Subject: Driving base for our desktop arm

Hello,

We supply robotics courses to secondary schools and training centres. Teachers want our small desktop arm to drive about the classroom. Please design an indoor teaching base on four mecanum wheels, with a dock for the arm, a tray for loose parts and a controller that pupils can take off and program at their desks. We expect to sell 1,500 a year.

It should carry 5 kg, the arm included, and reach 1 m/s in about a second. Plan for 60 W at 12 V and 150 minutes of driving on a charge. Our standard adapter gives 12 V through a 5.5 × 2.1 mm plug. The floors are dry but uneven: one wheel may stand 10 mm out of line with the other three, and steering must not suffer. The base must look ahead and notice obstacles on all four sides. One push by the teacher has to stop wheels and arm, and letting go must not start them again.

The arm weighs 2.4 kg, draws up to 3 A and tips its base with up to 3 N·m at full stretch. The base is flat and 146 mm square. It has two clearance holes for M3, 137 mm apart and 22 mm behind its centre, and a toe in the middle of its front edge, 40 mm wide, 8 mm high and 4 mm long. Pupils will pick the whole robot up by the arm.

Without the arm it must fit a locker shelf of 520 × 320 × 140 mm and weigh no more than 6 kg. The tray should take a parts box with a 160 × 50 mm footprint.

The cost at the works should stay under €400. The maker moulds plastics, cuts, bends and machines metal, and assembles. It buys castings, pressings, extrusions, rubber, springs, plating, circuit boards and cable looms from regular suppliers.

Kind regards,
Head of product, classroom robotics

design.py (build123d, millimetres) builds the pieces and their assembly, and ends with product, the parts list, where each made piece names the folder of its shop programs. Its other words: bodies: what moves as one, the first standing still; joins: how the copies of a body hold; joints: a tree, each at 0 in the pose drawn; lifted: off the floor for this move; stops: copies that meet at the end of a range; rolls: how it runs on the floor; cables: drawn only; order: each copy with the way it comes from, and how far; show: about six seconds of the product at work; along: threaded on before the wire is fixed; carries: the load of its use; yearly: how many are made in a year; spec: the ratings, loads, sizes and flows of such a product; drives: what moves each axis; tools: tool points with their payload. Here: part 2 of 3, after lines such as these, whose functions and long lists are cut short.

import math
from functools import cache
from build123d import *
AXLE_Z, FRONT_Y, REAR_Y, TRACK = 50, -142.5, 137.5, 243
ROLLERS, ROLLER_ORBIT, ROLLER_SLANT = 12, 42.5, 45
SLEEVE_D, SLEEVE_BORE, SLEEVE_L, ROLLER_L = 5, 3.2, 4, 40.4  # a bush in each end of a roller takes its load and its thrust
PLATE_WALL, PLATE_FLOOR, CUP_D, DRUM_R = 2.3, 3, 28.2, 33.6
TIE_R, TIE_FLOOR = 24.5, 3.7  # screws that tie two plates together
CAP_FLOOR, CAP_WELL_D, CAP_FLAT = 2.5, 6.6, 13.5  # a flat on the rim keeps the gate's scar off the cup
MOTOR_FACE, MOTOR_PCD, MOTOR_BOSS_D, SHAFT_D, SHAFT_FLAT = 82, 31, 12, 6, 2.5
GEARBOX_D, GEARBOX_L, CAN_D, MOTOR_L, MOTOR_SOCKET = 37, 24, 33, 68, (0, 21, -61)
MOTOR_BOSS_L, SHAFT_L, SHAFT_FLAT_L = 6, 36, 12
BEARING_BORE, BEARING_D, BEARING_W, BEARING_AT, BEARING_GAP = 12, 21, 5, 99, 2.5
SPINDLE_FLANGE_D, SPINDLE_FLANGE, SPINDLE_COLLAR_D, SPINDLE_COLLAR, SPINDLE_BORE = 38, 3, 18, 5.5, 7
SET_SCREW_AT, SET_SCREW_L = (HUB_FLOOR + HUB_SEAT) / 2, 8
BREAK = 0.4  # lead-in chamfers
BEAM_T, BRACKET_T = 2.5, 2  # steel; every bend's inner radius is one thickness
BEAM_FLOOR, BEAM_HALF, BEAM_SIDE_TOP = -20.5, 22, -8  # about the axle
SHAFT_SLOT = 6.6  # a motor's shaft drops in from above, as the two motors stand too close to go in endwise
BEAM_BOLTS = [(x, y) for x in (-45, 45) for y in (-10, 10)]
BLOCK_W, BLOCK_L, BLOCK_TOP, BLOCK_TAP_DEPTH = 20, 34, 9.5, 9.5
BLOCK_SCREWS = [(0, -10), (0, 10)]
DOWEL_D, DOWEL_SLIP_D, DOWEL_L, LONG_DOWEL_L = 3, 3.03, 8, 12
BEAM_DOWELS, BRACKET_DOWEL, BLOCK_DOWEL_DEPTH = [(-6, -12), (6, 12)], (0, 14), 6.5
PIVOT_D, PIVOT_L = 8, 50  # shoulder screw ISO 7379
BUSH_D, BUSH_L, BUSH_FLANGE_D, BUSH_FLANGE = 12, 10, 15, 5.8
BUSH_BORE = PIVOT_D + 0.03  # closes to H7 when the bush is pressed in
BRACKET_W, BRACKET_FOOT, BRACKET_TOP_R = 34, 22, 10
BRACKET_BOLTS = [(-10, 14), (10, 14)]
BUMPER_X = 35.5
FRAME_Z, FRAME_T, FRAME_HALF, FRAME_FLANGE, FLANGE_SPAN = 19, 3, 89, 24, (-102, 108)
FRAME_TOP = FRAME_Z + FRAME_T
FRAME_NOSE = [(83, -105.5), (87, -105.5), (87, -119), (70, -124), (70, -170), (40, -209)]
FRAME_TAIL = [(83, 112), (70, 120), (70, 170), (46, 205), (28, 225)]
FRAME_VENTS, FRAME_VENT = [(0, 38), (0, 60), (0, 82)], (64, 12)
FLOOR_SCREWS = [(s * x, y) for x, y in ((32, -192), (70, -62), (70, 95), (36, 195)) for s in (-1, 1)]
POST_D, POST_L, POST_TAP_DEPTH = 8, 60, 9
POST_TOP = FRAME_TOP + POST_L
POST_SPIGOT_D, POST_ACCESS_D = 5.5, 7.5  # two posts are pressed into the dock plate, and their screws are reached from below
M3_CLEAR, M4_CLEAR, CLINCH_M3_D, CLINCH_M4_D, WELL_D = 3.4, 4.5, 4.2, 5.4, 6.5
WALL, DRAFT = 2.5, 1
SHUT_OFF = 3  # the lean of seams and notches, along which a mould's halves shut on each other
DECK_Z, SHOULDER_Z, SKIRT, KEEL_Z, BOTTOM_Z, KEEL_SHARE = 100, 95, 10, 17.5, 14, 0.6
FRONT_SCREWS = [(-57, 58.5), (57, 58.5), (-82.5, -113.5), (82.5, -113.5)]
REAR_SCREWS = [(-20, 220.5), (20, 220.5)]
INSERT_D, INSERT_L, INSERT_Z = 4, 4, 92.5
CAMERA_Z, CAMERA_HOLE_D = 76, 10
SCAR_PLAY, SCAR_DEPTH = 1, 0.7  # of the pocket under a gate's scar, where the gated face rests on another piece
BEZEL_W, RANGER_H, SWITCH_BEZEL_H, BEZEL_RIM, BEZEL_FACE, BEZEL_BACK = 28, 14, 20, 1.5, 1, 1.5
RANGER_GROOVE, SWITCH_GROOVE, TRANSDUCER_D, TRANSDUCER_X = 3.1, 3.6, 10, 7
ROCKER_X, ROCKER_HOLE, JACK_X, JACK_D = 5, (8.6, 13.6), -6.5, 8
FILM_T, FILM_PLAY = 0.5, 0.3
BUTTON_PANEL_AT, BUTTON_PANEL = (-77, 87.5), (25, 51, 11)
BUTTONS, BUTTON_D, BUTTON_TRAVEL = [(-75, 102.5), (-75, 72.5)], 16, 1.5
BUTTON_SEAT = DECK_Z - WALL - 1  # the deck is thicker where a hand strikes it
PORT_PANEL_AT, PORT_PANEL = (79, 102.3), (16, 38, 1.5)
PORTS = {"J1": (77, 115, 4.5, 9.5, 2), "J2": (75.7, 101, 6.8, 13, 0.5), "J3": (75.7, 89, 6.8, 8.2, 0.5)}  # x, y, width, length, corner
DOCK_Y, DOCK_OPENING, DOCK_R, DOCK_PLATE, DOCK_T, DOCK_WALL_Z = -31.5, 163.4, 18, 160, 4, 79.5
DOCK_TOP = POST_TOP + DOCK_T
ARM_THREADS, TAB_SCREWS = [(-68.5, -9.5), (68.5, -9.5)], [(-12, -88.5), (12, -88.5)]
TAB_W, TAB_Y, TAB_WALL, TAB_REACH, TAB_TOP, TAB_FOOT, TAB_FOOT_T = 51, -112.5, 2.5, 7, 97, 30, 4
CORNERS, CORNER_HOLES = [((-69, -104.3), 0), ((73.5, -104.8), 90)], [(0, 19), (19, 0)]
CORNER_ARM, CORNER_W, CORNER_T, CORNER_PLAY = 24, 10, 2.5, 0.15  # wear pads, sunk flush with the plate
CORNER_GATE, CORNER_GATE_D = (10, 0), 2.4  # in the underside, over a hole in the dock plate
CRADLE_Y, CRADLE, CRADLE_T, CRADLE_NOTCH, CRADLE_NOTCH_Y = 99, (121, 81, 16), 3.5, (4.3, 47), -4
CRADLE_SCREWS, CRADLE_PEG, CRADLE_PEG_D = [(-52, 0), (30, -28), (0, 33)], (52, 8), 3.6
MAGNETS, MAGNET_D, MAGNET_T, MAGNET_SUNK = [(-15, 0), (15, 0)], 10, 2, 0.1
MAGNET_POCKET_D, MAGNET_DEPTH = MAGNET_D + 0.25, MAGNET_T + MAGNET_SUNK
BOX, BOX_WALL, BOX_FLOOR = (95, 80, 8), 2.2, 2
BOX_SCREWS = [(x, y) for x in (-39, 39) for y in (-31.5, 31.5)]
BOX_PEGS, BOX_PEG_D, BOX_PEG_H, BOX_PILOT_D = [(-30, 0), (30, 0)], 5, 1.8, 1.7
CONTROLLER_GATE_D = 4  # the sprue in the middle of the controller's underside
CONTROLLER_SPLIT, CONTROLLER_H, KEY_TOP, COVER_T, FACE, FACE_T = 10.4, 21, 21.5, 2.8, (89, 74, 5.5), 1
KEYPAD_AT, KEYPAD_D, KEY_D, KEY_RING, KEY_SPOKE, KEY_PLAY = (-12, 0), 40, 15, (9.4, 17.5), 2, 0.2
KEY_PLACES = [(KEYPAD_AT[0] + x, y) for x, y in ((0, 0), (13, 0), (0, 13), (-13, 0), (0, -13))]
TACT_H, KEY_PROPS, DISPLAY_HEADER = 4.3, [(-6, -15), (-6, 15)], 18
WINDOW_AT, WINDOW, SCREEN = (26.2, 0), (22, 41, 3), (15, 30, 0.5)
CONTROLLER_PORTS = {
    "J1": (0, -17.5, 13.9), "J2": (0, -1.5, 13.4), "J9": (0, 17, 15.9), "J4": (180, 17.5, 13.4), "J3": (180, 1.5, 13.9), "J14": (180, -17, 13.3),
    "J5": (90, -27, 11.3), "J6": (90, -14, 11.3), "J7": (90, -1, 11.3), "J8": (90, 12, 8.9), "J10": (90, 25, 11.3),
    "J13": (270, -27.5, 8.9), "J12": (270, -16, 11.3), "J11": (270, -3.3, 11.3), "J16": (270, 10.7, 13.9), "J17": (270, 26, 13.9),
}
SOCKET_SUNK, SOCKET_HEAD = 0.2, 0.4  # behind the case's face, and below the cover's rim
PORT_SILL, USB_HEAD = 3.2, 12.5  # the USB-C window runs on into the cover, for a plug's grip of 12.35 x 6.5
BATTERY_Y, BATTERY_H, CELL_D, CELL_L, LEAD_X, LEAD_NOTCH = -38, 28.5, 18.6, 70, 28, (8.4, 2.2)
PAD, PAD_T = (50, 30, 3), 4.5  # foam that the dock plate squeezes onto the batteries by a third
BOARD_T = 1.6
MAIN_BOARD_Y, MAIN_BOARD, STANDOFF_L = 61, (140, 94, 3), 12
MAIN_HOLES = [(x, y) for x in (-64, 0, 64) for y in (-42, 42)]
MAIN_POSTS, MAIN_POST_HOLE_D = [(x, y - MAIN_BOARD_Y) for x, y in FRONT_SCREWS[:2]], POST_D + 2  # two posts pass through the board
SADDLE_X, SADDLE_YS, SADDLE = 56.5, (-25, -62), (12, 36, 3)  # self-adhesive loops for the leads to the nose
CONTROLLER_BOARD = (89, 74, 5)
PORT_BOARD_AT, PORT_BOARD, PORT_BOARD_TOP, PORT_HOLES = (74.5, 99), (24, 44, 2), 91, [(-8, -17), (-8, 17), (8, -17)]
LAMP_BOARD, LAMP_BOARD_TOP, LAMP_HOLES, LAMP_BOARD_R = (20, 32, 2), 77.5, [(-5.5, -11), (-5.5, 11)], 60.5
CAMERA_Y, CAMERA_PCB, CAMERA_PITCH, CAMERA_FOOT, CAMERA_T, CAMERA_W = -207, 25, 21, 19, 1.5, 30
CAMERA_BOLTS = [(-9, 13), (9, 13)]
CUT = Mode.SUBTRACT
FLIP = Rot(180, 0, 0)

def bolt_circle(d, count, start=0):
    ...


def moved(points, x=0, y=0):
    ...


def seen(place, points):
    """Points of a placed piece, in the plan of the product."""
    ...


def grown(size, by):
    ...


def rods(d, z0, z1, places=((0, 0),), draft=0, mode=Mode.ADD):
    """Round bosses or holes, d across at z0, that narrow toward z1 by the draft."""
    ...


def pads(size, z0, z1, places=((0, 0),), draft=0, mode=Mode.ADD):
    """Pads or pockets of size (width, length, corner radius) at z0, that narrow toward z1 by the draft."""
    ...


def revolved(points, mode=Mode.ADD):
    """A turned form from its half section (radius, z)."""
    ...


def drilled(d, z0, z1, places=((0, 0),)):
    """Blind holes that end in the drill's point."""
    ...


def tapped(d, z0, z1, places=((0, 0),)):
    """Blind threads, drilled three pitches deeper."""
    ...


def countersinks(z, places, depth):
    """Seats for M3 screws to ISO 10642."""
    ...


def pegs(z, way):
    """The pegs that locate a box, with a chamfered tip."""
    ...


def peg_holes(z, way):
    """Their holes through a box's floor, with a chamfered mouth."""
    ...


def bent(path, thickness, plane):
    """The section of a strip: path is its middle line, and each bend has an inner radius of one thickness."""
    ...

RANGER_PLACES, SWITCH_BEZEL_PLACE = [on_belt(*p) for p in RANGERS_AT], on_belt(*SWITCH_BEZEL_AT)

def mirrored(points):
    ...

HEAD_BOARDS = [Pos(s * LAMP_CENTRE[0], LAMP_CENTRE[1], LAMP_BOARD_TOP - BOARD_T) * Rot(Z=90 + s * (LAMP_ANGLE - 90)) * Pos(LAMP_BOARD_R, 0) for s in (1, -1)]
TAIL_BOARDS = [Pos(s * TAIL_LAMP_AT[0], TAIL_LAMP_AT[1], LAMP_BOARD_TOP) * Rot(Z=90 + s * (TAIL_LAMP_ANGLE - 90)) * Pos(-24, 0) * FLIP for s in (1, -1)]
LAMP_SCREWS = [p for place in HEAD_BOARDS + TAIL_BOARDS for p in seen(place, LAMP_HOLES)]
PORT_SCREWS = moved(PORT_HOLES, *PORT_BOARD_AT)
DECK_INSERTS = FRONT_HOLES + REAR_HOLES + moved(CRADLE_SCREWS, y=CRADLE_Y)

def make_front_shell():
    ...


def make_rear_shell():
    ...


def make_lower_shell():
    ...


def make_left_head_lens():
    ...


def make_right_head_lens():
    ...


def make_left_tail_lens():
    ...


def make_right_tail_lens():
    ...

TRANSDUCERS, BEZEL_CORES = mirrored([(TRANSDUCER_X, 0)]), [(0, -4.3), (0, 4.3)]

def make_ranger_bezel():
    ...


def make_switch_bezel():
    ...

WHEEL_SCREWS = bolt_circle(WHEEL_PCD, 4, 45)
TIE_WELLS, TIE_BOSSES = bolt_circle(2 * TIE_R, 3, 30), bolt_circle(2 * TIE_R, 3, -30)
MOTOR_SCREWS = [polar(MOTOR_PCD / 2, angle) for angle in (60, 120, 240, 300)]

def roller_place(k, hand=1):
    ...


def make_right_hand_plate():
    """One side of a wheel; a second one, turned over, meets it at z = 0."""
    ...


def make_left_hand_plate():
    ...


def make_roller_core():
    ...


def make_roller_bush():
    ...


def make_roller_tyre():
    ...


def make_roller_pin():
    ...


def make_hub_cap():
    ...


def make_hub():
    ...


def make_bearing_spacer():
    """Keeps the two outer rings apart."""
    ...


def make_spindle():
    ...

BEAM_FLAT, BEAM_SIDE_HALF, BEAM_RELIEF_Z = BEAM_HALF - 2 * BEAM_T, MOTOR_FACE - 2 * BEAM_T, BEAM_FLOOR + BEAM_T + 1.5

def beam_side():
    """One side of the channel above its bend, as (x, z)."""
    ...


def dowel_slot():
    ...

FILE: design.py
@cache
def make_axle_beam():
    """A steel channel whose upturned ends carry two gearmotors; the origin is the middle of the axle."""
    t, floor = BEAM_T, BEAM_FLOOR - BEAM_T / 2
    end, side = MOTOR_FACE + t / 2, BEAM_HALF - t / 2
    with BuildPart() as beam:
        extrude(bent([(-end, 0), (-end, floor), (end, floor), (end, 0)], t, Plane.XZ), BEAM_FLAT, both=True)
        with BuildSketch(Plane.YZ.offset(-end), Plane.YZ.offset(end)):
            Circle(BEAM_HALF)
            split(bisect_by=Plane.XZ, keep=Keep.BOTTOM)
            Rectangle(2 * BEAM_HALF, -BEAM_RELIEF_Z, align=(Align.CENTER, Align.MAX))
        extrude(amount=t / 2, both=True)
        extrude(bent([(-side, BEAM_SIDE_TOP), (-side, floor), (side, floor), (side, BEAM_SIDE_TOP)], t, Plane.YZ), BEAM_SIDE_HALF, both=True)
        with BuildSketch(Plane.XZ.offset(-side), Plane.XZ.offset(side)):
            Polygon(*beam_side(), align=None)
        extrude(amount=t / 2, both=True)
        with BuildSketch(Plane.YZ):
            Circle(MOTOR_BOSS_D / 2 + 0.15)
            Rectangle(SHAFT_SLOT, BEAM_HALF + 1, align=(Align.CENTER, Align.MIN))
            with Locations(*[(y, z) for z, y in MOTOR_SCREWS]):
                Circle(M3_CLEAR / 2)
        extrude(amount=end + t, both=True, mode=CUT)
        for d, places in ((CLINCH_M4_D, BEAM_BOLTS), (M4_CLEAR, BLOCK_SCREWS), (DOWEL_SLIP_D, BEAM_DOWELS[:1])):
            rods(d, floor - t, floor + t, places, mode=CUT)
        extrude(Pos(0, 0, floor) * dowel_slot(), t, both=True, mode=CUT)
    return beam.part


@cache
def make_pivot_block():
    with BuildPart() as block:
        pads((BLOCK_W, BLOCK_L, 0), BEAM_FLOOR, BLOCK_TOP)
        Cylinder(BUSH_D / 2, BLOCK_L, rotation=(90, 0, 0), mode=CUT)
        chamfer(block.edges().filter_by(GeomType.CIRCLE), BREAK)
        tapped(4, BEAM_FLOOR, BEAM_FLOOR + BLOCK_TAP_DEPTH, BLOCK_SCREWS)
        drilled(DOWEL_D - 0.1, BEAM_FLOOR, BEAM_FLOOR + BLOCK_DOWEL_DEPTH + 0.6, BEAM_DOWELS)
        rods(DOWEL_D, BEAM_FLOOR, BEAM_FLOOR + BLOCK_DOWEL_DEPTH, BEAM_DOWELS, mode=CUT)
    return block.part


def bush_profile():
    body, c = (BUSH_D + 0.04) / 2, BREAK
    return [(body - c, -BUSH_L), (body, c - BUSH_L), (body, 0), (BUSH_FLANGE_D / 2, 0), (BUSH_FLANGE_D / 2, BUSH_FLANGE)]


@cache
def make_pivot_bush():
    with BuildPart() as bush:
        revolved([(BUSH_BORE / 2, -BUSH_L), *bush_profile(), (BUSH_BORE / 2, BUSH_FLANGE)])
        chamfer(bush.edges().filter_by(GeomType.CIRCLE).group_by(SortBy.RADIUS)[0], BREAK)
    return bush.part


PIVOT_H = AXLE_Z - FRAME_TOP


@cache
def make_pivot_bracket():
    """An angle whose foot points to +y; the origin is under its back face."""
    t = BRACKET_T
    with BuildPart() as bracket:
        extrude(bent([(BRACKET_FOOT, t / 2), (t / 2, t / 2), (t / 2, PIVOT_H + BRACKET_TOP_R)], t, Plane.YZ), BRACKET_W / 2, both=True)
        fillet(bracket.edges().filter_by(Axis.Y).group_by(Axis.Z)[-1], BRACKET_TOP_R)
        with Locations((0, 0, PIVOT_H)):
            Cylinder(PIVOT_D / 2, 3 * t, rotation=(90, 0, 0), mode=CUT)
        rods(CLINCH_M4_D, 0, t, BRACKET_BOLTS, mode=CUT)
        rods(DOWEL_SLIP_D, 0, t, [BRACKET_DOWEL], mode=CUT)
    return bracket.part


# ================================================================ frame and dock
PIVOT_BRACKETS = [Pos(0, FRONT_Y, FRAME_TOP) * Rot(Z=a) * Pos(0, PIVOT_L / 2 - BRACKET_T) for a in (0, 180)]
CORNER_PLACES = [Pos(*at, DOCK_TOP - CORNER_T) * Rot(Z=a) for at, a in CORNERS]
CORNER_SCREWS = sorted((p for place in CORNER_PLACES for p in seen(place, CORNER_HOLES)), key=lambda p: -p[1])  # two into posts, two into nuts
POSTS = FRONT_SCREWS + REAR_SCREWS + CORNER_SCREWS[:2]
PIVOT_BOLTS = [p for place in PIVOT_BRACKETS for p in seen(place, BRACKET_BOLTS)]
REAR_BOLTS, REAR_DOWELS = moved(BEAM_BOLTS, y=REAR_Y), moved(BEAM_DOWELS, y=REAR_Y)
PIVOT_DOWELS = [p for place in PIVOT_BRACKETS for p in seen(place, [BRACKET_DOWEL])]
SADDLES = mirrored([(SADDLE_X, y) for y in SADDLE_YS])
STANDOFFS = moved(MAIN_HOLES, y=MAIN_BOARD_Y)
CAMERA_SCREWS = moved(CAMERA_BOLTS, y=CAMERA_Y)
FRAME_HOLES = [(M3_CLEAR, POSTS + ARM_THREADS), (M4_CLEAR, PIVOT_BOLTS + REAR_BOLTS), (CLINCH_M3_D, FLOOR_SCREWS + CAMERA_SCREWS + STANDOFFS),
               (BOX_PEG_D + 0.4, moved(BOX_PEGS, y=BATTERY_Y))]


def frame_floor():
    """The flat part of the frame, between its bends."""
    half = FRAME_NOSE[::-1] + FRAME_TAIL
    with BuildSketch() as plan:
        Polygon(*half, *[(-x, y) for x, y in half[::-1]], align=None)
        fillet([v for v in plan.vertices() if abs(v.Y) > FRAME_TAIL[0][1] + 1], 3)
        for d, places in FRAME_HOLES:
            with Locations(*places):
                Circle(d / 2, mode=CUT)
        with Locations(*FRAME_VENTS):
            SlotOverall(*FRAME_VENT, mode=CUT)
    return plan.sketch


@cache
def make_frame():
    t, side, root = FRAME_T, FRAME_HALF - FRAME_T / 2, FRAME_HALF - 2 * FRAME_T - 1
    with BuildPart() as frame:
        extrude(frame_floor(), t)
        for s in (-1, 1):
            section = bent([(s * root, t / 2), (s * side, t / 2), (s * side, FRAME_FLANGE)], t, Plane.XZ.offset(-FLANGE_SPAN[0]))
            extrude(section, FLANGE_SPAN[1] - FLANGE_SPAN[0], dir=(0, 1, 0))
        fillet(frame.edges().filter_by(Axis.X).group_by(Axis.Z)[-1], 5)
        rods(DOWEL_D, 0, t, PIVOT_DOWELS + REAR_DOWELS, mode=CUT)
    return frame.part


@cache
def make_post():
    with BuildPart() as post:
        rods(POST_D, 0, POST_L)
        chamfer(post.edges().filter_by(GeomType.CIRCLE), BREAK)
        tapped(3, 0, POST_TAP_DEPTH)
        tapped(3, POST_L, POST_L - POST_TAP_DEPTH)
    return post.part


DOCK_POST_L = POST_L + DOCK_T


def dock_post_profile():
    """From the top: the spigot that is pressed into the dock plate, and its shoulder."""
    spigot, r, c = (POST_SPIGOT_D + 0.04) / 2, POST_D / 2, BREAK
    return [(spigot - c, DOCK_POST_L), (spigot, DOCK_POST_L - c), (spigot, POST_L), (r, POST_L)]


@cache
def make_dock_post():
    with BuildPart() as post:
        revolved([(0, DOCK_POST_L), *dock_post_profile(), (POST_D / 2, BREAK), (POST_D / 2 - BREAK, 0), (0, 0)])
        tapped(3, 0, POST_TAP_DEPTH)
        tapped(3, DOCK_POST_L, DOCK_POST_L - POST_TAP_DEPTH)
    return post.part


def corner_plan(play=0):
    w, arm = CORNER_W / 2 + play, CORNER_ARM + play
    with BuildSketch() as plan:
        Polygon((-w, -w), (arm, -w), (arm, w), (w, w), (w, arm), (-w, arm), align=None)
        fillet(plan.vertices().sort_by(Axis((0, 0, 0), (1, 1, 0)))[0], 14 + play)
        fillet([v for v in plan.vertices() if v.X > arm - 1 or v.Y > arm - 1 or min(v.X, v.Y) > 0], 4)
    return plan.sketch


def dock_plan():
    with BuildSketch() as plan:
        RectangleRounded(DOCK_PLATE, DOCK_PLATE, DOCK_R - 1.5)
        with Locations((0, TAB_Y - DOCK_Y)):
            Rectangle(TAB_W + 0.6, 2 * TAB_WALL + 0.2, mode=CUT)
    return plan.sketch


DOCK_POCKETS = [Pos(0, -DOCK_Y, -POST_TOP) * place * corner_plan(CORNER_PLAY) for place in CORNER_PLACES]
CORNER_GATES = [p for place in CORNER_PLACES for p in seen(place, [CORNER_GATE])]
DOCK_HOLES = [(d, moved(places, y=-DOCK_Y))
              for d, places in ((M3_CLEAR, TAB_SCREWS + CORNER_SCREWS[:2] + CORNER_GATES), (CLINCH_M3_D, CORNER_SCREWS[2:]), (POST_SPIGOT_D, ARM_THREADS))]


@cache
def make_dock_plate():
    with BuildPart() as plate:
        extrude(dock_plan(), DOCK_T)
        for pocket in DOCK_POCKETS:
            extrude(pocket, CORNER_T, mode=CUT)
        for d, places in DOCK_HOLES:
            rods(d, 0, DOCK_T, places, mode=CUT)
        countersinks(DOCK_T, moved(TAB_SCREWS, y=-DOCK_Y), DOCK_T)
    return plate.part


def tab_section():
    """The dock tab's extruded section (y, z): a foot under the plate, and a lip that hooks over the arm's base."""
    top = TAB_TOP - POST_TOP
    return [(0, -TAB_FOOT_T), (TAB_FOOT, -TAB_FOOT_T), (TAB_FOOT, 0), (TAB_WALL, 0), (TAB_WALL, top - TAB_WALL), (TAB_REACH, top - TAB_WALL),
            (TAB_REACH, top - 0.8), (TAB_REACH - 0.8, top), (0.8, top), (0, top - 0.8)]


@cache
def make_dock_tab():
    with BuildPart() as tab:
        with BuildSketch(Plane.YZ):
            Polygon(*tab_section(), align=None)
        extrude(amount=TAB_W / 2, both=True)
        rods(3, -TAB_FOOT_T, 0, moved(TAB_SCREWS, y=-TAB_Y), mode=CUT)
    return tab.part


@cache
def make_dock_corner():
    with BuildPart() as corner:
        extrude(corner_plan(), CORNER_T, taper=DRAFT)
        countersinks(CORNER_T, CORNER_HOLES, CORNER_T)
    return corner.part


def camera_cutouts():
    with BuildSketch() as cutouts:
        RectangleRounded(14, 12, 2)
        with GridLocations(CAMERA_PITCH, CAMERA_PITCH, 2, 2):
            Circle(1.2)
    return cutouts.sketch


@cache
def make_camera_bracket():
    """An angle whose foot points to +y; the origin is under the face that carries the camera."""
    t, middle = CAMERA_T, CAMERA_Z - FRAME_TOP
    with BuildPart() as bracket:
        extrude(bent([(CAMERA_FOOT, t / 2), (t / 2, t / 2), (t / 2, middle + CAMERA_W / 2)], t, Plane.YZ), CAMERA_W / 2, both=True)
        fillet(bracket.edges().filter_by(Axis.Y).group_by(Axis.Z)[-1], 3)
        extrude(Pos(0, 0, middle) * Plane.XZ.location * camera_cutouts(), -t, mode=CUT)
        rods(M3_CLEAR, 0, t, CAMERA_BOLTS, mode=CUT)
    return bracket.part


# ================================================================ deck fittings and controller
PANEL_BUTTONS, BUTTON_HOLE_D = moved(BUTTONS, -BUTTON_PANEL_AT[0], -BUTTON_PANEL_AT[1]), BUTTON_D + 0.5


@cache
def make_button_panel():
    with BuildPart() as panel:
        pads(BUTTON_PANEL, 0, FILM_T)
        rods(BUTTON_HOLE_D, 0, FILM_T, PANEL_BUTTONS, mode=CUT)
    return panel.part


@cache
def make_port_panel():
    with BuildPart() as panel:
        pads(PORT_PANEL, 0, FILM_T)
        for x, y, *size in PORTS.values():
            pads(size, 0, FILM_T, [(x - PORT_PANEL_AT[0], y - PORT_PANEL_AT[1])], mode=CUT)
    return panel.part


@cache
def make_cradle():
    with BuildPart() as relief:
        pads(grown(CRADLE, -7), 0, 1.2)
        rods(MAGNET_D + 4, 0, 1.2, MAGNETS, mode=CUT)
        rods(11, 0, 1.2, [*CRADLE_SCREWS, CRADLE_PEG], mode=CUT)
    with BuildPart() as cradle:
        with BuildSketch():
            RectangleRounded(*CRADLE)
            with Locations(*mirrored([(CRADLE[0] / 2, CRADLE_NOTCH_Y)])):
                RectangleRounded(2 * CRADLE_NOTCH[0], CRADLE_NOTCH[1], 3.5, mode=CUT)
        extrude(amount=CRADLE_T, taper=DRAFT)
        add(relief.part, mode=CUT)
        countersinks(CRADLE_T, CRADLE_SCREWS, CRADLE_T)
        with Locations((*CRADLE_PEG, CRADLE_T)):
            CounterSinkHole(CRADLE_PEG_D / 2 + 0.15, 3.2, CRADLE_T, counter_sink_angle=90)
        rods(MAGNET_POCKET_D, CRADLE_T, CRADLE_T - MAGNET_DEPTH, MAGNETS, mode=CUT)
        rods(CONTROLLER_GATE_D + 2 * SCAR_PLAY, CRADLE_T, CRADLE_T - SCAR_DEPTH, mode=CUT)
        pegs(CRADLE_T, 1)
    return cradle.part


def box_half(split_z, face_z, floor, lip):
    """Half a box, from its joint at split_z to its outer face: with a lip, or with the rebate that takes one."""
    way = math.copysign(1, face_z - split_z)
    with BuildPart() as half:
        pads(BOX, split_z, face_z, draft=DRAFT)
        fillet(half.edges().group_by(Axis.Z)[-1 if way > 0 else 0], 0.8)
        if lip:
            pads(grown(BOX, -1.2), split_z, split_z - way * 1.4)
        else:
            pads(grown(BOX, -1.05), split_z, split_z + way * 1.6, mode=CUT)
        pads(grown(BOX, -BOX_WALL), split_z - way * 1.4, face_z - way * floor, draft=DRAFT, mode=CUT)
        fillet(half.edges(Select.LAST).group_by(Axis.Z)[-1 if way > 0 else 0], BOX_WALL / 2)
    return half.part


def box_wells(split_z, face_z, mode):
    """Wells for the screws that close a box; their heads bear 2 mm from the joint."""
    rods(5, face_z, split_z + math.copysign(2, face_z - split_z), BOX_SCREWS, DRAFT, mode)


def port_place(ref):
    """Where a controller socket meets the outside of the case; x points out."""
    angle, along, _ = CONTROLLER_PORTS[ref]
    return Rot(Z=angle) * Pos(BOX[angle % 180 // 90] / 2, along)


def controller_windows(mode, reach=2, refs=CONTROLLER_PORTS, end=PORT_SILL):
    """Notches for the sockets, which open toward the box's joint and close at the height end."""
    mouth, lean = math.copysign(10, CONTROLLER_SPLIT - end), math.tan(math.radians(SHUT_OFF))
    for ref in refs:
        w = CONTROLLER_PORTS[ref][2] / 2 - abs(CONTROLLER_SPLIT - end) * lean
        wide = w + abs(mouth) * lean
        with BuildSketch(Plane(port_place(ref) * Pos(-4, 0, end) * Rot(Z=90) * Rot(X=90))) as window:
            Polygon(*[(-w, 0), (w, 0), (wide, mouth), (-wide, mouth)][::1 if mouth > 0 else -1], align=None)
        extrude(window.sketch, 4 + reach, mode=mode)


@cache
def make_controller_base():
    with BuildPart() as base:
        add(box_half(CONTROLLER_SPLIT, 0, BOX_FLOOR, lip=True))
        rods(8.2, 1, CONTROLLER_SPLIT, BOX_SCREWS, DRAFT)
        box_wells(CONTROLLER_SPLIT, 0, CUT)
        rods(2.5, 0, CONTROLLER_SPLIT, BOX_SCREWS, mode=CUT)
        rods(MAGNET_D + 3.5, 1, MAGNET_DEPTH + 1.2, MAGNETS, DRAFT)
        rods(MAGNET_POCKET_D, 0, MAGNET_DEPTH, MAGNETS, mode=CUT)
        peg_holes(0, 1)
        rods(3, 1, CONTROLLER_SPLIT, KEY_PROPS, DRAFT)
        controller_windows(CUT)
    return base.part


def key_plan(play):
    """Four arrow keys round a middle key, larger by play."""
    with BuildSketch() as arrows:
        Circle(KEY_RING[1] + play)
        Circle(KEY_RING[0] - play, mode=CUT)
        for angle in (45, -45):
            Rectangle(KEYPAD_D, KEY_SPOKE - 2 * play, rotation=angle, mode=CUT)
        fillet(arrows.vertices(), 0.8 + play)
        Circle(KEY_D / 2 + play)
    return Pos(KEYPAD_AT) * arrows.sketch


CONTROLLER_BOARD_TOP, CEILING = CONTROLLER_SPLIT + BOARD_T, CONTROLLER_H - COVER_T


@cache
def make_controller_cover():
    with BuildPart() as cover:
        add(box_half(CONTROLLER_SPLIT, CONTROLLER_H, COVER_T, lip=False))
        pads(grown(FACE, FILM_PLAY), CONTROLLER_H, CONTROLLER_H - FACE_T, mode=CUT)
        rods(KEYPAD_D, CONTROLLER_H - FACE_T, CONTROLLER_H, [KEYPAD_AT])
        extrude(Pos(0, 0, CEILING) * key_plan(KEY_PLAY), COVER_T, mode=CUT)
        pads(SCREEN, CEILING, CONTROLLER_H, [WINDOW_AT], mode=CUT)
        rods(5.2, CEILING, CONTROLLER_BOARD_TOP, BOX_SCREWS, DRAFT)
        rods(BOX_PILOT_D, CONTROLLER_BOARD_TOP, CEILING + 0.4, BOX_SCREWS, mode=CUT)
        controller_windows(CUT, end=CONTROLLER_SPLIT + SOCKET_HEAD)
        controller_windows(CUT, refs=["J14"], end=USB_HEAD)
    return cover.part


@cache
def make_keypad():
    """Five keys on one silicone web, whose skirt stands on the board."""
    with BuildPart() as keypad:
        extrude(Pos(0, 0, CEILING) * key_plan(0), KEY_TOP - CEILING)
        fillet(keypad.edges().group_by(Axis.Z)[-1], 0.4)
        rods(KEYPAD_D + 1, CONTROLLER_BOARD_TOP, CEILING, [KEYPAD_AT], DRAFT)
        rods(KEYPAD_D - 2, CONTROLLER_BOARD_TOP, CEILING - 0.8, [KEYPAD_AT], DRAFT, CUT)
        rods(4, CEILING, CONTROLLER_BOARD_TOP + TACT_H + 0.25, KEY_PLACES, DRAFT)
    return keypad.part


FACE_HOLE_D, FACE_WINDOW = KEYPAD_D + 2 * FILM_PLAY, grown(WINDOW, FILM_PLAY)


@cache
def make_controller_face():
    with BuildPart() as face:
        pads(FACE, 0, FACE_T)
        rods(FACE_HOLE_D, 0, FACE_T, [KEYPAD_AT], mode=CUT)
        pads(FACE_WINDOW, 0, FACE_T, [WINDOW_AT], mode=CUT)
    return face.part


@cache
def make_display_window():
    with BuildPart() as window:
        pads(WINDOW, 0, FACE_T)
    return window.part


# ================================================================ batteries
CELL_PLACES = [(0, k * CELL_D, BATTERY_H / 2) for k in (-1, 0, 1)]


def battery_half(face_z, lip):
    """A half of the box, with saddles and end stops for three cells."""
    middle = BATTERY_H / 2
    way = math.copysign(1, middle - face_z)
    with BuildPart() as saddles:
        pads((1.5, 3 * CELL_D + 6, 0), face_z + way, middle - way * 5, mirrored([(20, 0)]), DRAFT)
        with Locations(*CELL_PLACES):
            Cylinder(CELL_D / 2, CELL_L, rotation=(0, 90, 0), mode=CUT)
        pads((1.5, 2 * CELL_D, 0), face_z + way, middle - way * 3, mirrored([(CELL_L / 2 + 0.9, 0)]), DRAFT)
    with BuildPart() as half:
        add(box_half(middle, face_z, BOX_FLOOR, lip))
        add(saddles.part)
    return half.part


def lead_notch(mode, reach=2):
    with BuildSketch(Plane((LEAD_X, BOX[1] / 2 - 4, BATTERY_H / 2), x_dir=(-1, 0, 0), z_dir=(0, 1, 0))) as notch:
        RectangleRounded(LEAD_NOTCH[0], 2 * LEAD_NOTCH[1], 1)
    extrude(notch.sketch, 4 + reach, mode=mode)


@cache
def make_battery_case():
    with BuildPart() as case:
        add(battery_half(0, lip=True))
        rods(5.4, 1, BATTERY_H / 2, BOX_SCREWS, DRAFT)
        rods(BOX_PILOT_D + 0.1, BATTERY_H / 2, 5, BOX_SCREWS, 0.6, CUT)
        pegs(0, -1)
        rods(BOX_PEG_D - 2.4, BOX_FLOOR, 0, BOX_PEGS, mode=CUT)
        lead_notch(CUT)
    return case.part


@cache
def make_battery_lid():
    with BuildPart() as lid:
        add(battery_half(BATTERY_H, lip=False))
        rods(8.2, BATTERY_H - 1, BATTERY_H / 2, BOX_SCREWS, DRAFT)
        box_wells(BATTERY_H / 2, BATTERY_H, CUT)
        rods(2.5, BATTERY_H / 2, BATTERY_H, BOX_SCREWS, mode=CUT)
        peg_holes(BATTERY_H, -1)
    return lid.part


@cache
def make_battery_pad():
    """Drawn at its free thickness."""
    with BuildPart() as pad:
        pads(PAD, 0, -PAD_T)
    return pad.part


# ================================================================ bare circuit boards
def bare_board(size, holes, hole_d):
    with BuildPart() as board:
        pads(size, 0, BOARD_T)
        rods(hole_d, 0, BOARD_T, holes, mode=CUT)
    return board.part


@cache
def make_chassis_board():
    with BuildPart() as board:
        add(bare_board(MAIN_BOARD, MAIN_HOLES, 3.2))
        rods(MAIN_POST_HOLE_D, 0, BOARD_T, MAIN_POSTS, mode=CUT)
    return board.part


@cache
def make_controller_board():
    return bare_board(CONTROLLER_BOARD, BOX_SCREWS, 2.7)


@cache
def make_port_board():
    return bare_board(PORT_BOARD, PORT_HOLES, 2.7)


@cache
def make_lamp_board():
    return bare_board(LAMP_BOARD, LAMP_HOLES, 3.2)


# ================================================================ bought parts
def hex_socket(across, z, depth):
    with BuildSketch(Plane.XY.offset(z)) as socket:
        RegularPolygon(across / 2, 6, major_radius=False)
    extrude(socket.sketch, -depth, mode=CUT)


def shank(d, length):
    return [(d / 2, 0), (d / 2, 0.12 * d - length), (0.38 * d, -length), (0, -length)]


@cache
def make_cap_screw(d, length):
    """ISO 4762"""
    head, key = {2: (3.8, 1.5), 3: (5.5, 2.5)}[d]
    with BuildPart() as screw:
        revolved([(0, d), (head / 2 - 0.1 * d, d), (head / 2, 0.9 * d), (head / 2, 0), *shank(d, length)])
        hex_socket(key, d, 0.55 * d)
    return screw.part


@cache
def make_button_screw(d, length):
    """ISO 7380"""
    head, high = 1.9 * d, 0.55 * d
    with BuildPart() as screw:
        with BuildSketch(Plane.XZ):
            with BuildLine():
                crown = RadiusArc((0.42 * d, high), (head / 2, 0.15 * high), d)
                Polyline(crown @ 1, (head / 2, 0), *shank(d, length), (0, high), crown @ 0)
            make_face()
        revolve(axis=Axis.Z)
        hex_socket({3: 2, 4: 2.5}[d], high, 0.6 * high)
    return screw.part

@cache
def make_countersunk_screw(length):
    """ISO 10642, M3"""
    with BuildPart() as screw:
        revolved([(0, 0), (3.36, 0), (1.5, -1.86), *shank(3, length)[1:]])
        hex_socket(2, 0, 1.3)
    return screw.part


@cache
def make_tapping_screw(d, length):
    head, high = 1.9 * d, 0.83 * d
    with BuildPart() as screw:
        revolved([(0, high), (0.33 * head, high), (head / 2, 0.58 * high), (head / 2, 0), (d / 2, 0), (d / 2, 0.8 * d - length), (0.1 * d, -length), (0, -length)])
        for size in ((d, 0.25 * d, 0), (0.25 * d, d, 0)):
            pads(size, high, 0.46 * high, mode=CUT)
    return screw.part


@cache
def make_set_screw():
    """ISO 4026, M4"""
    with BuildPart() as screw:
        revolved([(0, 0), *shank(4, SET_SCREW_L)])
        hex_socket(2, 0, 2)
    return screw.part


@cache
def make_dowel(length):
    """ISO 2338"""
    with BuildPart() as dowel:
        rods(DOWEL_D, 0, length)
        chamfer(dowel.edges().filter_by(GeomType.CIRCLE), 0.3)
    return dowel.part


@cache
def make_shoulder_screw():
    """ISO 7379, 8 x 50 with an M6 thread"""
    r = (PIVOT_D - 0.04) / 2
    with BuildPart() as screw:
        revolved([(0, 5.5), (6, 5.5), (6.5, 5), (6.5, 0), (r, 0), (r, -PIVOT_L), (3, -PIVOT_L), *shank(6, PIVOT_L + 11)[1:]])
        hex_socket(4, 5.5, 3.3)
    return screw.part


@cache
def make_tube(d, bore, z0, z1):
    with BuildPart() as tube:
        rods(d, z0, z1)
        rods(bore, z0, z1, mode=CUT)
    return tube.part


@cache
def make_nut(bore, across, high, collar=0):
    with BuildPart() as nut:
        with BuildSketch():
            RegularPolygon(across / 2, 6, major_radius=False)
        extrude(amount=high)
        if collar:
            rods(0.94 * across, high, high + collar, draft=20)
        rods(bore, 0, high + collar, mode=CUT)
    return nut.part


@cache
def make_clinch_nut(d):
    body, high, neck = {3: (6.3, 1.5, CLINCH_M3_D), 4: (7.9, 2, CLINCH_M4_D)}[d]
    with BuildPart() as nut:
        revolved([(d / 2, -0.9), (neck / 2, -0.9), (neck / 2, 0), (body / 2, 0), (body / 2, high), (d / 2, high)])
    return nut.part


@cache
def make_bumper():
    with BuildPart() as bumper:
        revolved([(0, 0), (5, 0), (4.2, -3), (0, -3)])
    return bumper.part


@cache
def make_wire_saddle():
    with BuildPart() as saddle:
        with BuildSketch(Plane.XZ):
            with Locations((0, SADDLE[1] / 2)):
                RectangleRounded(*SADDLE)
                RectangleRounded(*grown(SADDLE, -1.2), mode=CUT)
            with Locations((0, SADDLE[1])):
                Rectangle(1, 4, mode=CUT)
        extrude(amount=2.4, both=True)
        pads((13, 13, 1.5), 0, 2)
    return saddle.part


@cache
def make_magnet():
    with BuildPart() as magnet:
        rods(MAGNET_D, 0, MAGNET_T)
        chamfer(magnet.edges().filter_by(GeomType.CIRCLE), 0.15)
    return magnet.part


@cache
def make_gearmotor():
    """Gearbox, motor and encoder cap with its socket; the mounting face is z = 0."""
    with BuildPart() as motor:
        rods(GEARBOX_D, 0, -GEARBOX_L)
        chamfer(motor.edges().filter_by(GeomType.CIRCLE), 0.6)
        rods(CAN_D, -GEARBOX_L, 14 - MOTOR_L)
        rods(CAN_D + 1, 14 - MOTOR_L, -MOTOR_L)
        fillet(motor.edges().sort_by(Axis.Z)[0], 2)
        with Locations(MOTOR_SOCKET):
            Box(14, 8, 5, align=(Align.CENTER, Align.MAX, Align.CENTER))
        rods(MOTOR_BOSS_D - 0.05, 0, MOTOR_BOSS_L)
        rods(SHAFT_D + 0.04, MOTOR_BOSS_L, -8.1, mode=CUT)
        rods(3, 0, -6.5, bolt_circle(MOTOR_PCD, 6), mode=CUT)
    return motor.part


@cache
def make_motor_shaft():
    with BuildPart() as shaft:
        rods(SHAFT_D - 0.02, -8, SHAFT_L)
        chamfer(shaft.edges().sort_by(Axis.Z)[-1], BREAK)
        pads((2, SHAFT_D, 0), SHAFT_L - SHAFT_FLAT_L, SHAFT_L, [(SHAFT_FLAT + 1, 0)], mode=CUT)
    return shaft.part


RANGER_SOCKET = (0, 0, -RANGER_GROOVE - BEZEL_BACK - BOARD_T - 4)


@cache
def make_ranger():
    back = -RANGER_GROOVE - BEZEL_BACK
    with BuildPart() as ranger:
        pads((BEZEL_W, RANGER_H + 1, 2), back, back - BOARD_T)
        rods(TRANSDUCER_D, back, BEZEL_FACE - 0.2, TRANSDUCERS)
        rods(TRANSDUCER_D - 2, BEZEL_FACE, BEZEL_FACE - 0.8, TRANSDUCERS, mode=CUT)
        pads((10, 4.5, 0), back - BOARD_T, RANGER_SOCKET[2])
    return ranger.part


CAMERA_POSTS = [(x, y) for x in (-CAMERA_PITCH / 2, CAMERA_PITCH / 2) for y in (-CAMERA_PITCH / 2, CAMERA_PITCH / 2)]


@cache
def make_camera():
    """A board on four tapped feet, with an M12 lens along +z."""
    with BuildPart() as camera:
        rods(4, 0, 3, CAMERA_POSTS)
        pads((CAMERA_PCB, CAMERA_PCB, 2), 3, 3 + BOARD_T)
        pads((14, 14, 1), 3 + BOARD_T, 9)
        rods(12, 9, 19)
        rods(8, 19, 18.3, mode=CUT)
        pads((9, 4.5, 0), 3, -1)
        rods(2, 0, 4, CAMERA_POSTS, mode=CUT)
    return camera.part


@cache
def make_push_button():
    """A 16 mm panel button; z = 0 is the panel's face."""
    with BuildPart() as button:
        revolved([(6.4, -3 - BUTTON_TRAVEL), (6.4, 1.6), (7.4, 1.6), (8.9, 0.5), (8.9, 0), (BUTTON_D / 2, 0), (BUTTON_D / 2, -12), (7, -12), (7, -22), (0, -22), (0, -3 - BUTTON_TRAVEL)])
        pads((0.6, 2.8, 0), -22, -27, mirrored([(3, 0)]))
    return button.part


@cache
def make_button_cap():
    with BuildPart() as cap:
        with BuildSketch(Plane.XZ):
            with BuildLine():
                crown = ThreePointArc((0, 3.2), (3.3, 2.8), (6.3, 1.6))
                Polyline(crown @ 1, (6.3, -3), (0, -3), crown @ 0)
            make_face()
        revolve(axis=Axis.Z)
    return cap.part


@cache
def make_rocker_switch():
    with BuildPart() as switch:
        pads((10, 15, 1.5), 0, 1.5)
        pads((ROCKER_HOLE[0] - 0.1, ROCKER_HOLE[1] - 0.1, 0.5), 0, -10)
        with BuildSketch(Plane.YZ):
            Polygon((-5.5, 1.5), (5.5, 1.5), (5.5, 4), (0, 2.6), (-5.5, 2.2), align=None)
        extrude(amount=3.3, both=True)
        pads((3.6, 0.6, 0), -10, -15, [(0, -2.5), (0, 2.5)])
    return switch.part


@cache
def make_jack():
    with BuildPart() as jack:
        revolved([(0, -13), (3.25, -13), (3.25, -8), (JACK_D / 2, -8), (JACK_D / 2, 0), (5, 0), (5, 2), (2.85, 2), (2.85, -7), (1, -7), (1, 1), (0, 1)])
    return jack.part


@cache
def make_cell_pack():
    """Three sleeved 18650 cells between their protection board and a link board."""
    with BuildPart() as pack:
        with Locations(*CELL_PLACES):
            Cylinder(CELL_D / 2 - 0.02, CELL_L - 4, rotation=(0, 90, 0))
        with BuildSketch(Plane.YZ.offset(CELL_L / 2 - 2), Plane.YZ.offset(-CELL_L / 2)):
            with Locations((0, BATTERY_H / 2)):
                SlotOverall(3 * CELL_D - 1, CELL_D - 1)
        extrude(amount=2)
    return pack.part


@cache
def make_display():
    """An OLED module on a four-pin header; z = 0 is the controller board's top."""
    top = CEILING - CONTROLLER_BOARD_TOP
    with BuildPart() as display:
        pads((19, 40, 1), top - 2.8, top - 1.6)
        pads((17, 33, 0), top - 1.6, top)
        pads((10.2, 2.5, 0), 0, top - 2.8, [(0, DISPLAY_HEADER)])
    return display.part


@cache
def make_arm_converter():
    """A converter module on two pin headers; z = 0 is the chassis board's top."""
    with BuildPart() as converter:
        pads((45, 30, 1), 2.5, 2.5 + BOARD_T)
        pads((2.5, 10.2, 0), 0, 2.5, mirrored([(20, 0)]))
        pads((13, 13, 1), 2.5 + BOARD_T, 11)
    return converter.part


# ================================================================ where the copies stand
def at(points, z, turn=Rot()):
    return [Pos(x, y, z) * turn for x, y in points]


def on(places, inner):
    return [place * part for place in places for part in inner]


# name, side, axle and the hand of its rollers, which form an X from above; a drive's z points outward and its x up
WHEELS = [("front left", 1, FRONT_Y, 1), ("front right", -1, FRONT_Y, -1), ("rear left", 1, REAR_Y, -1), ("rear right", -1, REAR_Y, 1)]
DRIVES = [Plane((0, y, AXLE_Z), x_dir=(0, 0, 1), z_dir=(side, 0, 0)).location for _, side, y, _ in WHEELS]
WHEEL_PLACES = on(DRIVES, [Pos(0, 0, TRACK / 2)])
MOTOR_PLACES, HUB_PLACES = on(DRIVES, [Pos(0, 0, MOTOR_FACE)]), on(DRIVES, [Pos(0, 0, BEARING_AT)])
BEARING_PLACES = on(HUB_PLACES, [Pos(), Pos(0, 0, BEARING_W + BEARING_GAP)])
MOTOR_CASES = [place * Rot(Z=180 * (side * y < 0)) for place, (_, side, y, _) in zip(MOTOR_PLACES, WHEELS)]  # sockets face the robot's middle
ROLLER_PLACES = [place * roller_place(k, wheel[3]) for place, wheel in zip(WHEEL_PLACES, WHEELS) for k in range(ROLLERS)]
SLEEVE_PLACES = on(ROLLER_PLACES, [Pos(0, 0, way * (ROLLER_L - SLEEVE_L) / 2) for way in (-1, 1)])
PIVOT = Pos(0, FRONT_Y, AXLE_Z)
TO_NOSE, TO_TAIL = Rot(X=90), Rot(X=-90)
CONTROLLER = Pos(0, CRADLE_Y, DECK_Z + CRADLE_T)
BATTERIES = [Pos(0, BATTERY_Y, FRAME_TOP + k * BATTERY_H) for k in range(2)]
CAMERA = Pos(0, CAMERA_Y, CAMERA_Z) * TO_NOSE
SWITCH_FLOOR = SWITCH_BEZEL_PLACE * Pos(0, 0, -SWITCH_GROOVE)
MAIN_BOARD_TOP = FRAME_Z + STANDOFF_L + BOARD_T
BEAM_UNDERSIDE = AXLE_Z + BEAM_FLOOR - BEAM_T


def plate_places(hand):
    return on([place for place, wheel in zip(WHEEL_PLACES, WHEELS) if wheel[3] == hand], [FLIP, Rot()])


def tie_places(hand):
    return on([FLIP, Rot()], at([(x, hand * y) for x, y in TIE_WELLS], TIE_FLOOR))


if __name__ == "__main__":
    assembly = Compound(children=[
        Pos(0, 0, FRAME_Z) * make_frame(),  # Frame-1
        Pos() * make_lower_shell(),  # Lower shell-1
        Pos() * make_front_shell(),  # Front shell-1
        Pos() * make_rear_shell(),  # Rear shell-1
        Pos() * make_left_head_lens(),  # Left head lens-1
        Pos() * make_right_head_lens(),  # Right head lens-1
        Pos() * make_left_tail_lens(),  # Left tail lens-1
        Pos() * make_right_tail_lens(),  # Right tail lens-1
        *[p * make_post() for p in at(POSTS, FRAME_TOP)],  # Post
        *[p * make_button_screw(3, 10) for p in at(POSTS + ARM_THREADS, FRAME_Z, FLIP)],  # Post screw
        *[p * make_cap_screw(3, 10) for p in at(FRONT_SCREWS + REAR_SCREWS, POST_TOP + WALL)],  # Shell screw
        *[p * make_clinch_nut(3) for p in at(FLOOR_SCREWS, FRAME_TOP) + at(CAMERA_SCREWS, FRAME_Z, FLIP)],  # Frame nut
        *[p * make_button_screw(3, 8) for p in at(FLOOR_SCREWS, FRAME_Z - WALL, FLIP)],  # Floor screw
        *[p * make_tube(INSERT_D, 3, 0, -INSERT_L) for p in at(DECK_INSERTS, INSERT_Z, FLIP)],  # Deck insert

        *[p * make_axle_beam() for p in at([(0, FRONT_Y), (0, REAR_Y)], AXLE_Z)],  # Axle beam
        *[p * make_clinch_nut(4) for p in at(REAR_BOLTS, AXLE_Z + BEAM_FLOOR) + at(PIVOT_BOLTS, FRAME_TOP + BRACKET_T)],  # Axle nut
        *[p * make_tube(9, 4.3, 0, BEAM_UNDERSIDE - FRAME_TOP) for p in at(REAR_BOLTS, FRAME_TOP)],  # Axle spacer
        *[p * make_button_screw(4, 14) for p in at(REAR_BOLTS, FRAME_Z, FLIP)],  # Axle screw
        *[p * make_dowel(LONG_DOWEL_L) for p in at(REAR_DOWELS, FRAME_Z)],  # Axle dowel
        *[p * make_dowel(DOWEL_L) for p in at(moved(BEAM_DOWELS, y=FRONT_Y), BEAM_UNDERSIDE) + at(PIVOT_DOWELS, FRAME_Z)],  # Pivot dowel
        PIVOT * make_pivot_block(),  # Pivot block-1
        *[p * make_button_screw(4, 10) for p in at(moved(BLOCK_SCREWS, y=FRONT_Y), BEAM_UNDERSIDE, FLIP)],  # Block screw
        *[PIVOT * way * Pos(0, 0, BLOCK_L / 2) * make_pivot_bush() for way in (TO_NOSE, TO_TAIL)],  # Pivot bush
        *[p * make_pivot_bracket() for p in PIVOT_BRACKETS],  # Pivot bracket
        *[p * make_button_screw(4, 8) for p in at(PIVOT_BOLTS, FRAME_Z, FLIP)],  # Bracket screw
        PIVOT * TO_NOSE * Pos(0, 0, PIVOT_L / 2) * make_shoulder_screw(),  # Pivot screw-1
        PIVOT * TO_TAIL * Pos(0, 0, PIVOT_L / 2) * make_tube(12, 6.4, 0, 1.6),  # Pivot washer-1
        PIVOT * TO_TAIL * Pos(0, 0, PIVOT_L / 2 + 1.6) * make_nut(6, 10, 5.2, 1.8),  # Pivot nut-1
        *[p * make_bumper() for p in at(mirrored([(BUMPER_X, FRONT_Y)]), FRAME_TOP, FLIP)],  # Bumper

        *[p * make_gearmotor() for p in MOTOR_CASES],  # Gearmotor
        *[p * make_motor_shaft() for p in MOTOR_PLACES],  # Motor shaft
        *[p * Pos(0, 0, BEAM_T) * make_spindle() for p in MOTOR_PLACES],  # Spindle
        *[p * make_cap_screw(3, 10) for p in on(MOTOR_PLACES, at(MOTOR_SCREWS, BEAM_T + SPINDLE_FLANGE))],  # Motor screw
        *[p * make_tube(BEARING_D, 15.4, 0, BEARING_W) for p in BEARING_PLACES],  # Bearing outer ring
        *[p * make_tube(14.9, BEARING_BORE, 0, BEARING_W) for p in BEARING_PLACES],  # Bearing inner ring
        *[p * Pos(0, 0, BEARING_W) * make_bearing_spacer() for p in HUB_PLACES],  # Bearing spacer
        *[p * make_hub() for p in HUB_PLACES],  # Hub
        *[p * Pos(SHAFT_FLAT + SET_SCREW_L, 0, SET_SCREW_AT) * Rot(Y=90) * make_set_screw() for p in HUB_PLACES],  # Set screw
        *[p * make_right_hand_plate() for p in plate_places(1)],  # Right hand plate
        *[p * make_left_hand_plate() for p in plate_places(-1)],  # Left hand plate
        *[place * p * make_tapping_screw(2.9, 13) for place, wheel in zip(WHEEL_PLACES, WHEELS) for p in tie_places(wheel[3])],  # Plate screw
        *[p * make_cap_screw(3, 12) for p in on(WHEEL_PLACES, at(WHEEL_SCREWS, PLATE_FLOOR))],  # Wheel screw
        *[p * Pos(0, 0, PLATE_FLOOR) * make_hub_cap() for p in WHEEL_PLACES],  # Hub cap
        *[p * Pos(0, 0, PLATE_FLOOR + CAP_FLOOR) * make_cap_screw(3, 8) for p in WHEEL_PLACES],  # Cap screw
        *[p * make_roller_pin() for p in ROLLER_PLACES],  # Roller pin
        *[p * make_roller_core() for p in ROLLER_PLACES],  # Roller core
        *[p * make_roller_tyre() for p in ROLLER_PLACES],  # Roller tyre
        *[p * make_roller_bush() for p in SLEEVE_PLACES],  # Roller bush

        Pos(0, DOCK_Y, POST_TOP) * make_dock_plate(),  # Dock plate-1
        Pos(0, TAB_Y, POST_TOP) * make_dock_tab(),  # Dock tab-1
        *[p * make_countersunk_screw(8) for p in at(TAB_SCREWS, DOCK_TOP)],  # Dock screw
        *[p * make_dock_post() for p in at(ARM_THREADS, FRAME_TOP)],  # Dock post
        *[p * make_dock_corner() for p in CORNER_PLACES],  # Dock corner
        *[p * make_countersunk_screw(10) for p in at(CORNER_SCREWS[:2], DOCK_TOP)],  # Corner post screw
        *[p * make_countersunk_screw(8) for p in at(CORNER_SCREWS[2:], DOCK_TOP)],  # Corner screw
        *[p * make_clinch_nut(3) for p in at(CORNER_SCREWS[2:], POST_TOP, FLIP)],  # Dock nut

        *[p * make_battery_case() for p in BATTERIES],  # Battery case
        *[p * make_battery_lid() for p in BATTERIES],  # Battery lid
        *[p * make_cell_pack() for p in BATTERIES],  # Cell pack
        *[p * make_tapping_screw(2.2, 9.5) for p in on(BATTERIES, at(BOX_SCREWS, BATTERY_H / 2 + 2))],  # Battery screw
        Pos(0, BATTERY_Y, POST_TOP) * make_battery_pad(),  # Battery pad-1
        *[p * make_wire_saddle() for p in at(SADDLES, FRAME_TOP)],  # Wire saddle
        *[p * make_tube(CLINCH_M3_D, 3, 0, STANDOFF_L) for p in at(STANDOFFS, FRAME_Z)],  # Standoff
        Pos(0, MAIN_BOARD_Y, FRAME_Z + STANDOFF_L) * make_chassis_board(),  # Chassis board-1
        Pos(0, MAIN_BOARD_Y, MAIN_BOARD_TOP) * make_arm_converter(),  # Arm converter-1
        *[p * make_button_screw(3, 6) for p in at(STANDOFFS, MAIN_BOARD_TOP)],  # Board screw

        Pos(0, CAMERA_Y, FRAME_TOP) * make_camera_bracket(),  # Camera bracket-1
        *[p * make_button_screw(3, 6) for p in at(CAMERA_SCREWS, FRAME_TOP + CAMERA_T)],  # Camera bracket screw
        CAMERA * make_camera(),  # Camera-1
        *[CAMERA * p * make_cap_screw(2, 5) for p in at(CAMERA_POSTS, -CAMERA_T, FLIP)],  # Camera screw
        *[p * make_ranger_bezel() for p in RANGER_PLACES],  # Ranger bezel
        *[p * make_ranger() for p in RANGER_PLACES],  # Ranger
        SWITCH_BEZEL_PLACE * make_switch_bezel(),  # Switch bezel-1
        SWITCH_FLOOR * Pos(ROCKER_X, 0) * make_rocker_switch(),  # Main switch-1
        SWITCH_FLOOR * Pos(JACK_X, 0) * make_jack(),  # Charging socket-1
        SWITCH_FLOOR * Pos(JACK_X, 0, -BEZEL_BACK) * FLIP * make_nut(JACK_D, 11, 2),  # Socket nut-1
        *[p * make_lamp_board() for p in HEAD_BOARDS + TAIL_BOARDS],  # Lamp board
        *[p * make_tapping_screw(2.9, 9.5) for p in at(LAMP_SCREWS, LAMP_BOARD_TOP - BOARD_T, FLIP)],  # Lamp screw

        Pos(*BUTTON_PANEL_AT, DECK_Z - FILM_T) * make_button_panel(),  # Button panel-1
        Pos(*BUTTONS[0], DECK_Z) * make_push_button(),  # Key button-1
        Pos(*BUTTONS[0], DECK_Z) * make_button_cap(),  # Key button cap-1
        Pos(*BUTTONS[1], DECK_Z) * make_push_button(),  # Stop button-1
        Pos(*BUTTONS[1], DECK_Z) * make_button_cap(),  # Stop button cap-1
        *[p * make_nut(BUTTON_D, 19, 3) for p in at(BUTTONS, BUTTON_SEAT, FLIP)],  # Button nut
        Pos(*PORT_PANEL_AT, DECK_Z - FILM_T) * make_port_panel(),  # Port panel-1
        Pos(*PORT_BOARD_AT, PORT_BOARD_TOP - BOARD_T) * make_port_board(),  # Port board-1
        *[p * make_tapping_screw(2.2, 6.5) for p in at(PORT_SCREWS, PORT_BOARD_TOP - BOARD_T, FLIP)],  # Port screw

        Pos(0, CRADLE_Y, DECK_Z) * make_cradle(),  # Cradle-1
        *[CONTROLLER * p * make_countersunk_screw(12) for p in at(CRADLE_SCREWS, 0)],  # Cradle screw
        *[CONTROLLER * p * make_magnet() for p in at(MAGNETS, -MAGNET_DEPTH) + at(MAGNETS, MAGNET_SUNK)],  # Magnet
        CONTROLLER * make_controller_base(),  # Controller base-1
        CONTROLLER * Pos(0, 0, CONTROLLER_BOARD_TOP) * Rot(Y=180) * make_controller_board(),  # Controller board-1
        CONTROLLER * Pos(*WINDOW_AT, CONTROLLER_BOARD_TOP) * make_display(),  # Display-1
        CONTROLLER * make_keypad(),  # Keypad-1
        CONTROLLER * make_controller_cover(),  # Controller cover-1
        CONTROLLER * Pos(0, 0, CONTROLLER_H - FACE_T) * make_controller_face(),  # Controller face-1
        CONTROLLER * Pos(*WINDOW_AT, CONTROLLER_H - FACE_T) * make_display_window(),  # Display window-1
        *[CONTROLLER * p * make_tapping_screw(2.2, 9.5) for p in at(BOX_SCREWS, CONTROLLER_SPLIT - 2, FLIP)],  # Controller screw
    ])


# ================================================================ the product
def made(material, finish, *names):
    return {name: {"folder": name.lower().replace(" ", "_"), "material": material, "finish": finish} for name in names}


def bought(what, *names, **more):
    return {name: {"bought": what, **more} for name in names}


def thread(d, pitch, start, end, male=False):
    return {"male": male, "d": d, "pitch": pitch, "from": start, "to": end}


def copies(name, count, k=0):
    """The k-th set of count copies of a piece."""
    return [f"{name}-{k * count + i + 1}" for i in range(count)]


BLACK = "blackened steel"
GEARMOTOR = "DC gear motor 37 mm centre shaft 12 V 15 W 30:1 310 rpm with Hall encoder"
KEY_BUTTON, STOP_BUTTON = "push button switch 16 mm momentary 12 V 2 A", "stop button switch 16 mm latching normally closed 12 V 10 A"

pieces = {
    **made("ABS", "#f0f0f0 plastic", "Front shell", "Rear shell", "Lower shell", "Controller base", "Controller cover"),
    **made("PC", "#b2b2b4 plastic", "Left head lens", "Right head lens", "Left tail lens", "Right tail lens"),
    **made("PC", "#929292 plastic", "Button panel", "Port panel"),
    **made("ABS", "#8c8c8e plastic", "Ranger bezel"),
    **made("ABS", "#343434 plastic", "Switch bezel", "Cradle"),
    **made("ABS V0", "#e4e4e4 plastic", "Battery case", "Battery lid"),
    **made("PC", "#76808a plastic", "Controller face"),
    **made("PC", "#141414 plastic", "Display window"),
    **made("silicone", "#fafafa plastic", "Keypad"),
    **made("foam", "#202020 plastic", "Battery pad"),
    **made("PA6-GF30", "#646466 plastic", "Right hand plate", "Left hand plate", "Hub cap"),
    **made("PA6-GF30", "#2e2e2e plastic", "Dock corner"),
    **made("PA6", "#202020 plastic", "Roller core"),
    **made("acetal (POM)", "#202020 plastic", "Roller bush"),
    **made("TPU", "#242424 plastic", "Roller tyre"),
    **made("stainless spring steel 301", "stainless steel", "Roller pin"),
    **made("aluminium 6061-T6", "black anodised", "Hub", "Spindle", "Dock post"),
    **made("aluminium 6061-T6", "aluminium", "Post", "Pivot block", "Bearing spacer"),
    **made("aluminium 5052-H32", "aluminium", "Frame", "Camera bracket"),
    **made("aluminium 5052-H32", "#343434 paint", "Dock plate"),
    **made("aluminium 6063-T6", "black anodised", "Dock tab"),
    **made("structural steel S355", "zinc steel", "Axle beam", "Pivot bracket"),
    **made("phosphor bronze", "bronze", "Pivot bush"),
    **made("FR4", "green plastic", "Chassis board", "Controller board"),
    **made("FR4", "black plastic", "Port board"),
    **made("FR4", "white plastic", "Lamp board"),
    **bought("ISO4762 M3x10", "Shell screw", "Motor screw", finish=BLACK),
    **bought("ISO4762 M3x12", "Wheel screw", finish=BLACK),
    **bought("ISO4762 M3x8", "Cap screw", finish=BLACK),
    **bought("ISO4762 M2x5", "Camera screw"),
    **bought("ISO7380 M3x6", "Board screw", "Camera bracket screw"),
    **bought("ISO7380 M3x8", "Floor screw", finish=BLACK),
    **bought("ISO7380 M3x10", "Post screw", finish=BLACK),
    **bought("ISO7380 M4x8", "Bracket screw"),
    **bought("ISO7380 M4x10", "Block screw"),
    **bought("ISO7380 M4x14", "Axle screw"),
    **bought("ISO10642 M3x8", "Dock screw", "Corner screw", finish=BLACK),
    **bought("ISO10642 M3x10", "Corner post screw", finish=BLACK),
    **bought("ISO10642 M3x12", "Cradle screw", finish=BLACK),
    **bought("ISO4026 M4x8", "Set screw"),
    **bought("ISO2338 3x8", "Pivot dowel"),
    **bought("ISO2338 3x12", "Axle dowel"),
    **bought("TAPPING 2.9x13", "Plate screw", finish=BLACK),
    **bought("TAPPING 2.9x9.5", "Lamp screw"),
    **bought("TAPPING 2.2x9.5", "Battery screw", "Controller screw"),
    **bought("TAPPING 2.2x6.5", "Port screw"),
    **bought("CLINCH M3", "Frame nut", "Dock nut"),
    **bought("CLINCH M4", "Axle nut"),
    **bought("STANDOFF M3x12", "Standoff"),
    **bought("INSERT M3x4", "Deck insert", finish=BLACK),
    **bought("ISO7089 M6", "Pivot washer"),
    **bought("ISO7040 M6", "Pivot nut"),
    **bought("FOOT 10x3", "Bumper"),
    **bought("MAGNET 10x2", "Magnet"),
    **bought("BEARING 6801", "Bearing outer ring", "Bearing inner ring"),
    **bought("JACK 5.5x2.1", "Charging socket"),
    **bought("panel nut M8x1", "Socket nut", material="brass", finish="chrome", grams=1, threads=[thread(JACK_D, 1, [0, 0, 0], [0, 0, 2])]),
    **bought("panel nut M16x1", "Button nut", material="brass", finish="chrome", grams=3, threads=[thread(BUTTON_D, 1, [0, 0, 0], [0, 0, 3])]),
    **bought("self-adhesive wire saddle 12 x 36", "Wire saddle", material="PA6", finish="#e8e4d8 plastic", grams=1),
    **bought("spacer 9 x 4.3 x 5", "Axle spacer", material="aluminium", finish="aluminium", grams=0.7),
    **bought("shoulder screw ISO 7379 8 x 50 M6", "Pivot screw", material="steel", finish=BLACK, grams=27,
             threads=[thread(6, 1, [0, 0, -PIVOT_L], [0, 0, -PIVOT_L - 11], male=True)]),
    **bought(GEARMOTOR, "Gearmotor", material="steel", finish="zinc steel", grams=224,
             threads=[thread(3, 0.5, [x, y, 0], [x, y, -6.5]) for x, y in bolt_circle(MOTOR_PCD, 6)]),
    **bought(GEARMOTOR, "Motor shaft", material="steel", finish="steel", grams=9),
    **bought("lithium-ion battery pack 3S 18650 10.8 V 2.5 Ah 27 Wh 6 A with protection board, thermistor and 1 A charger for 12 V", "Cell pack", finish="#2858a8 plastic", grams=155),
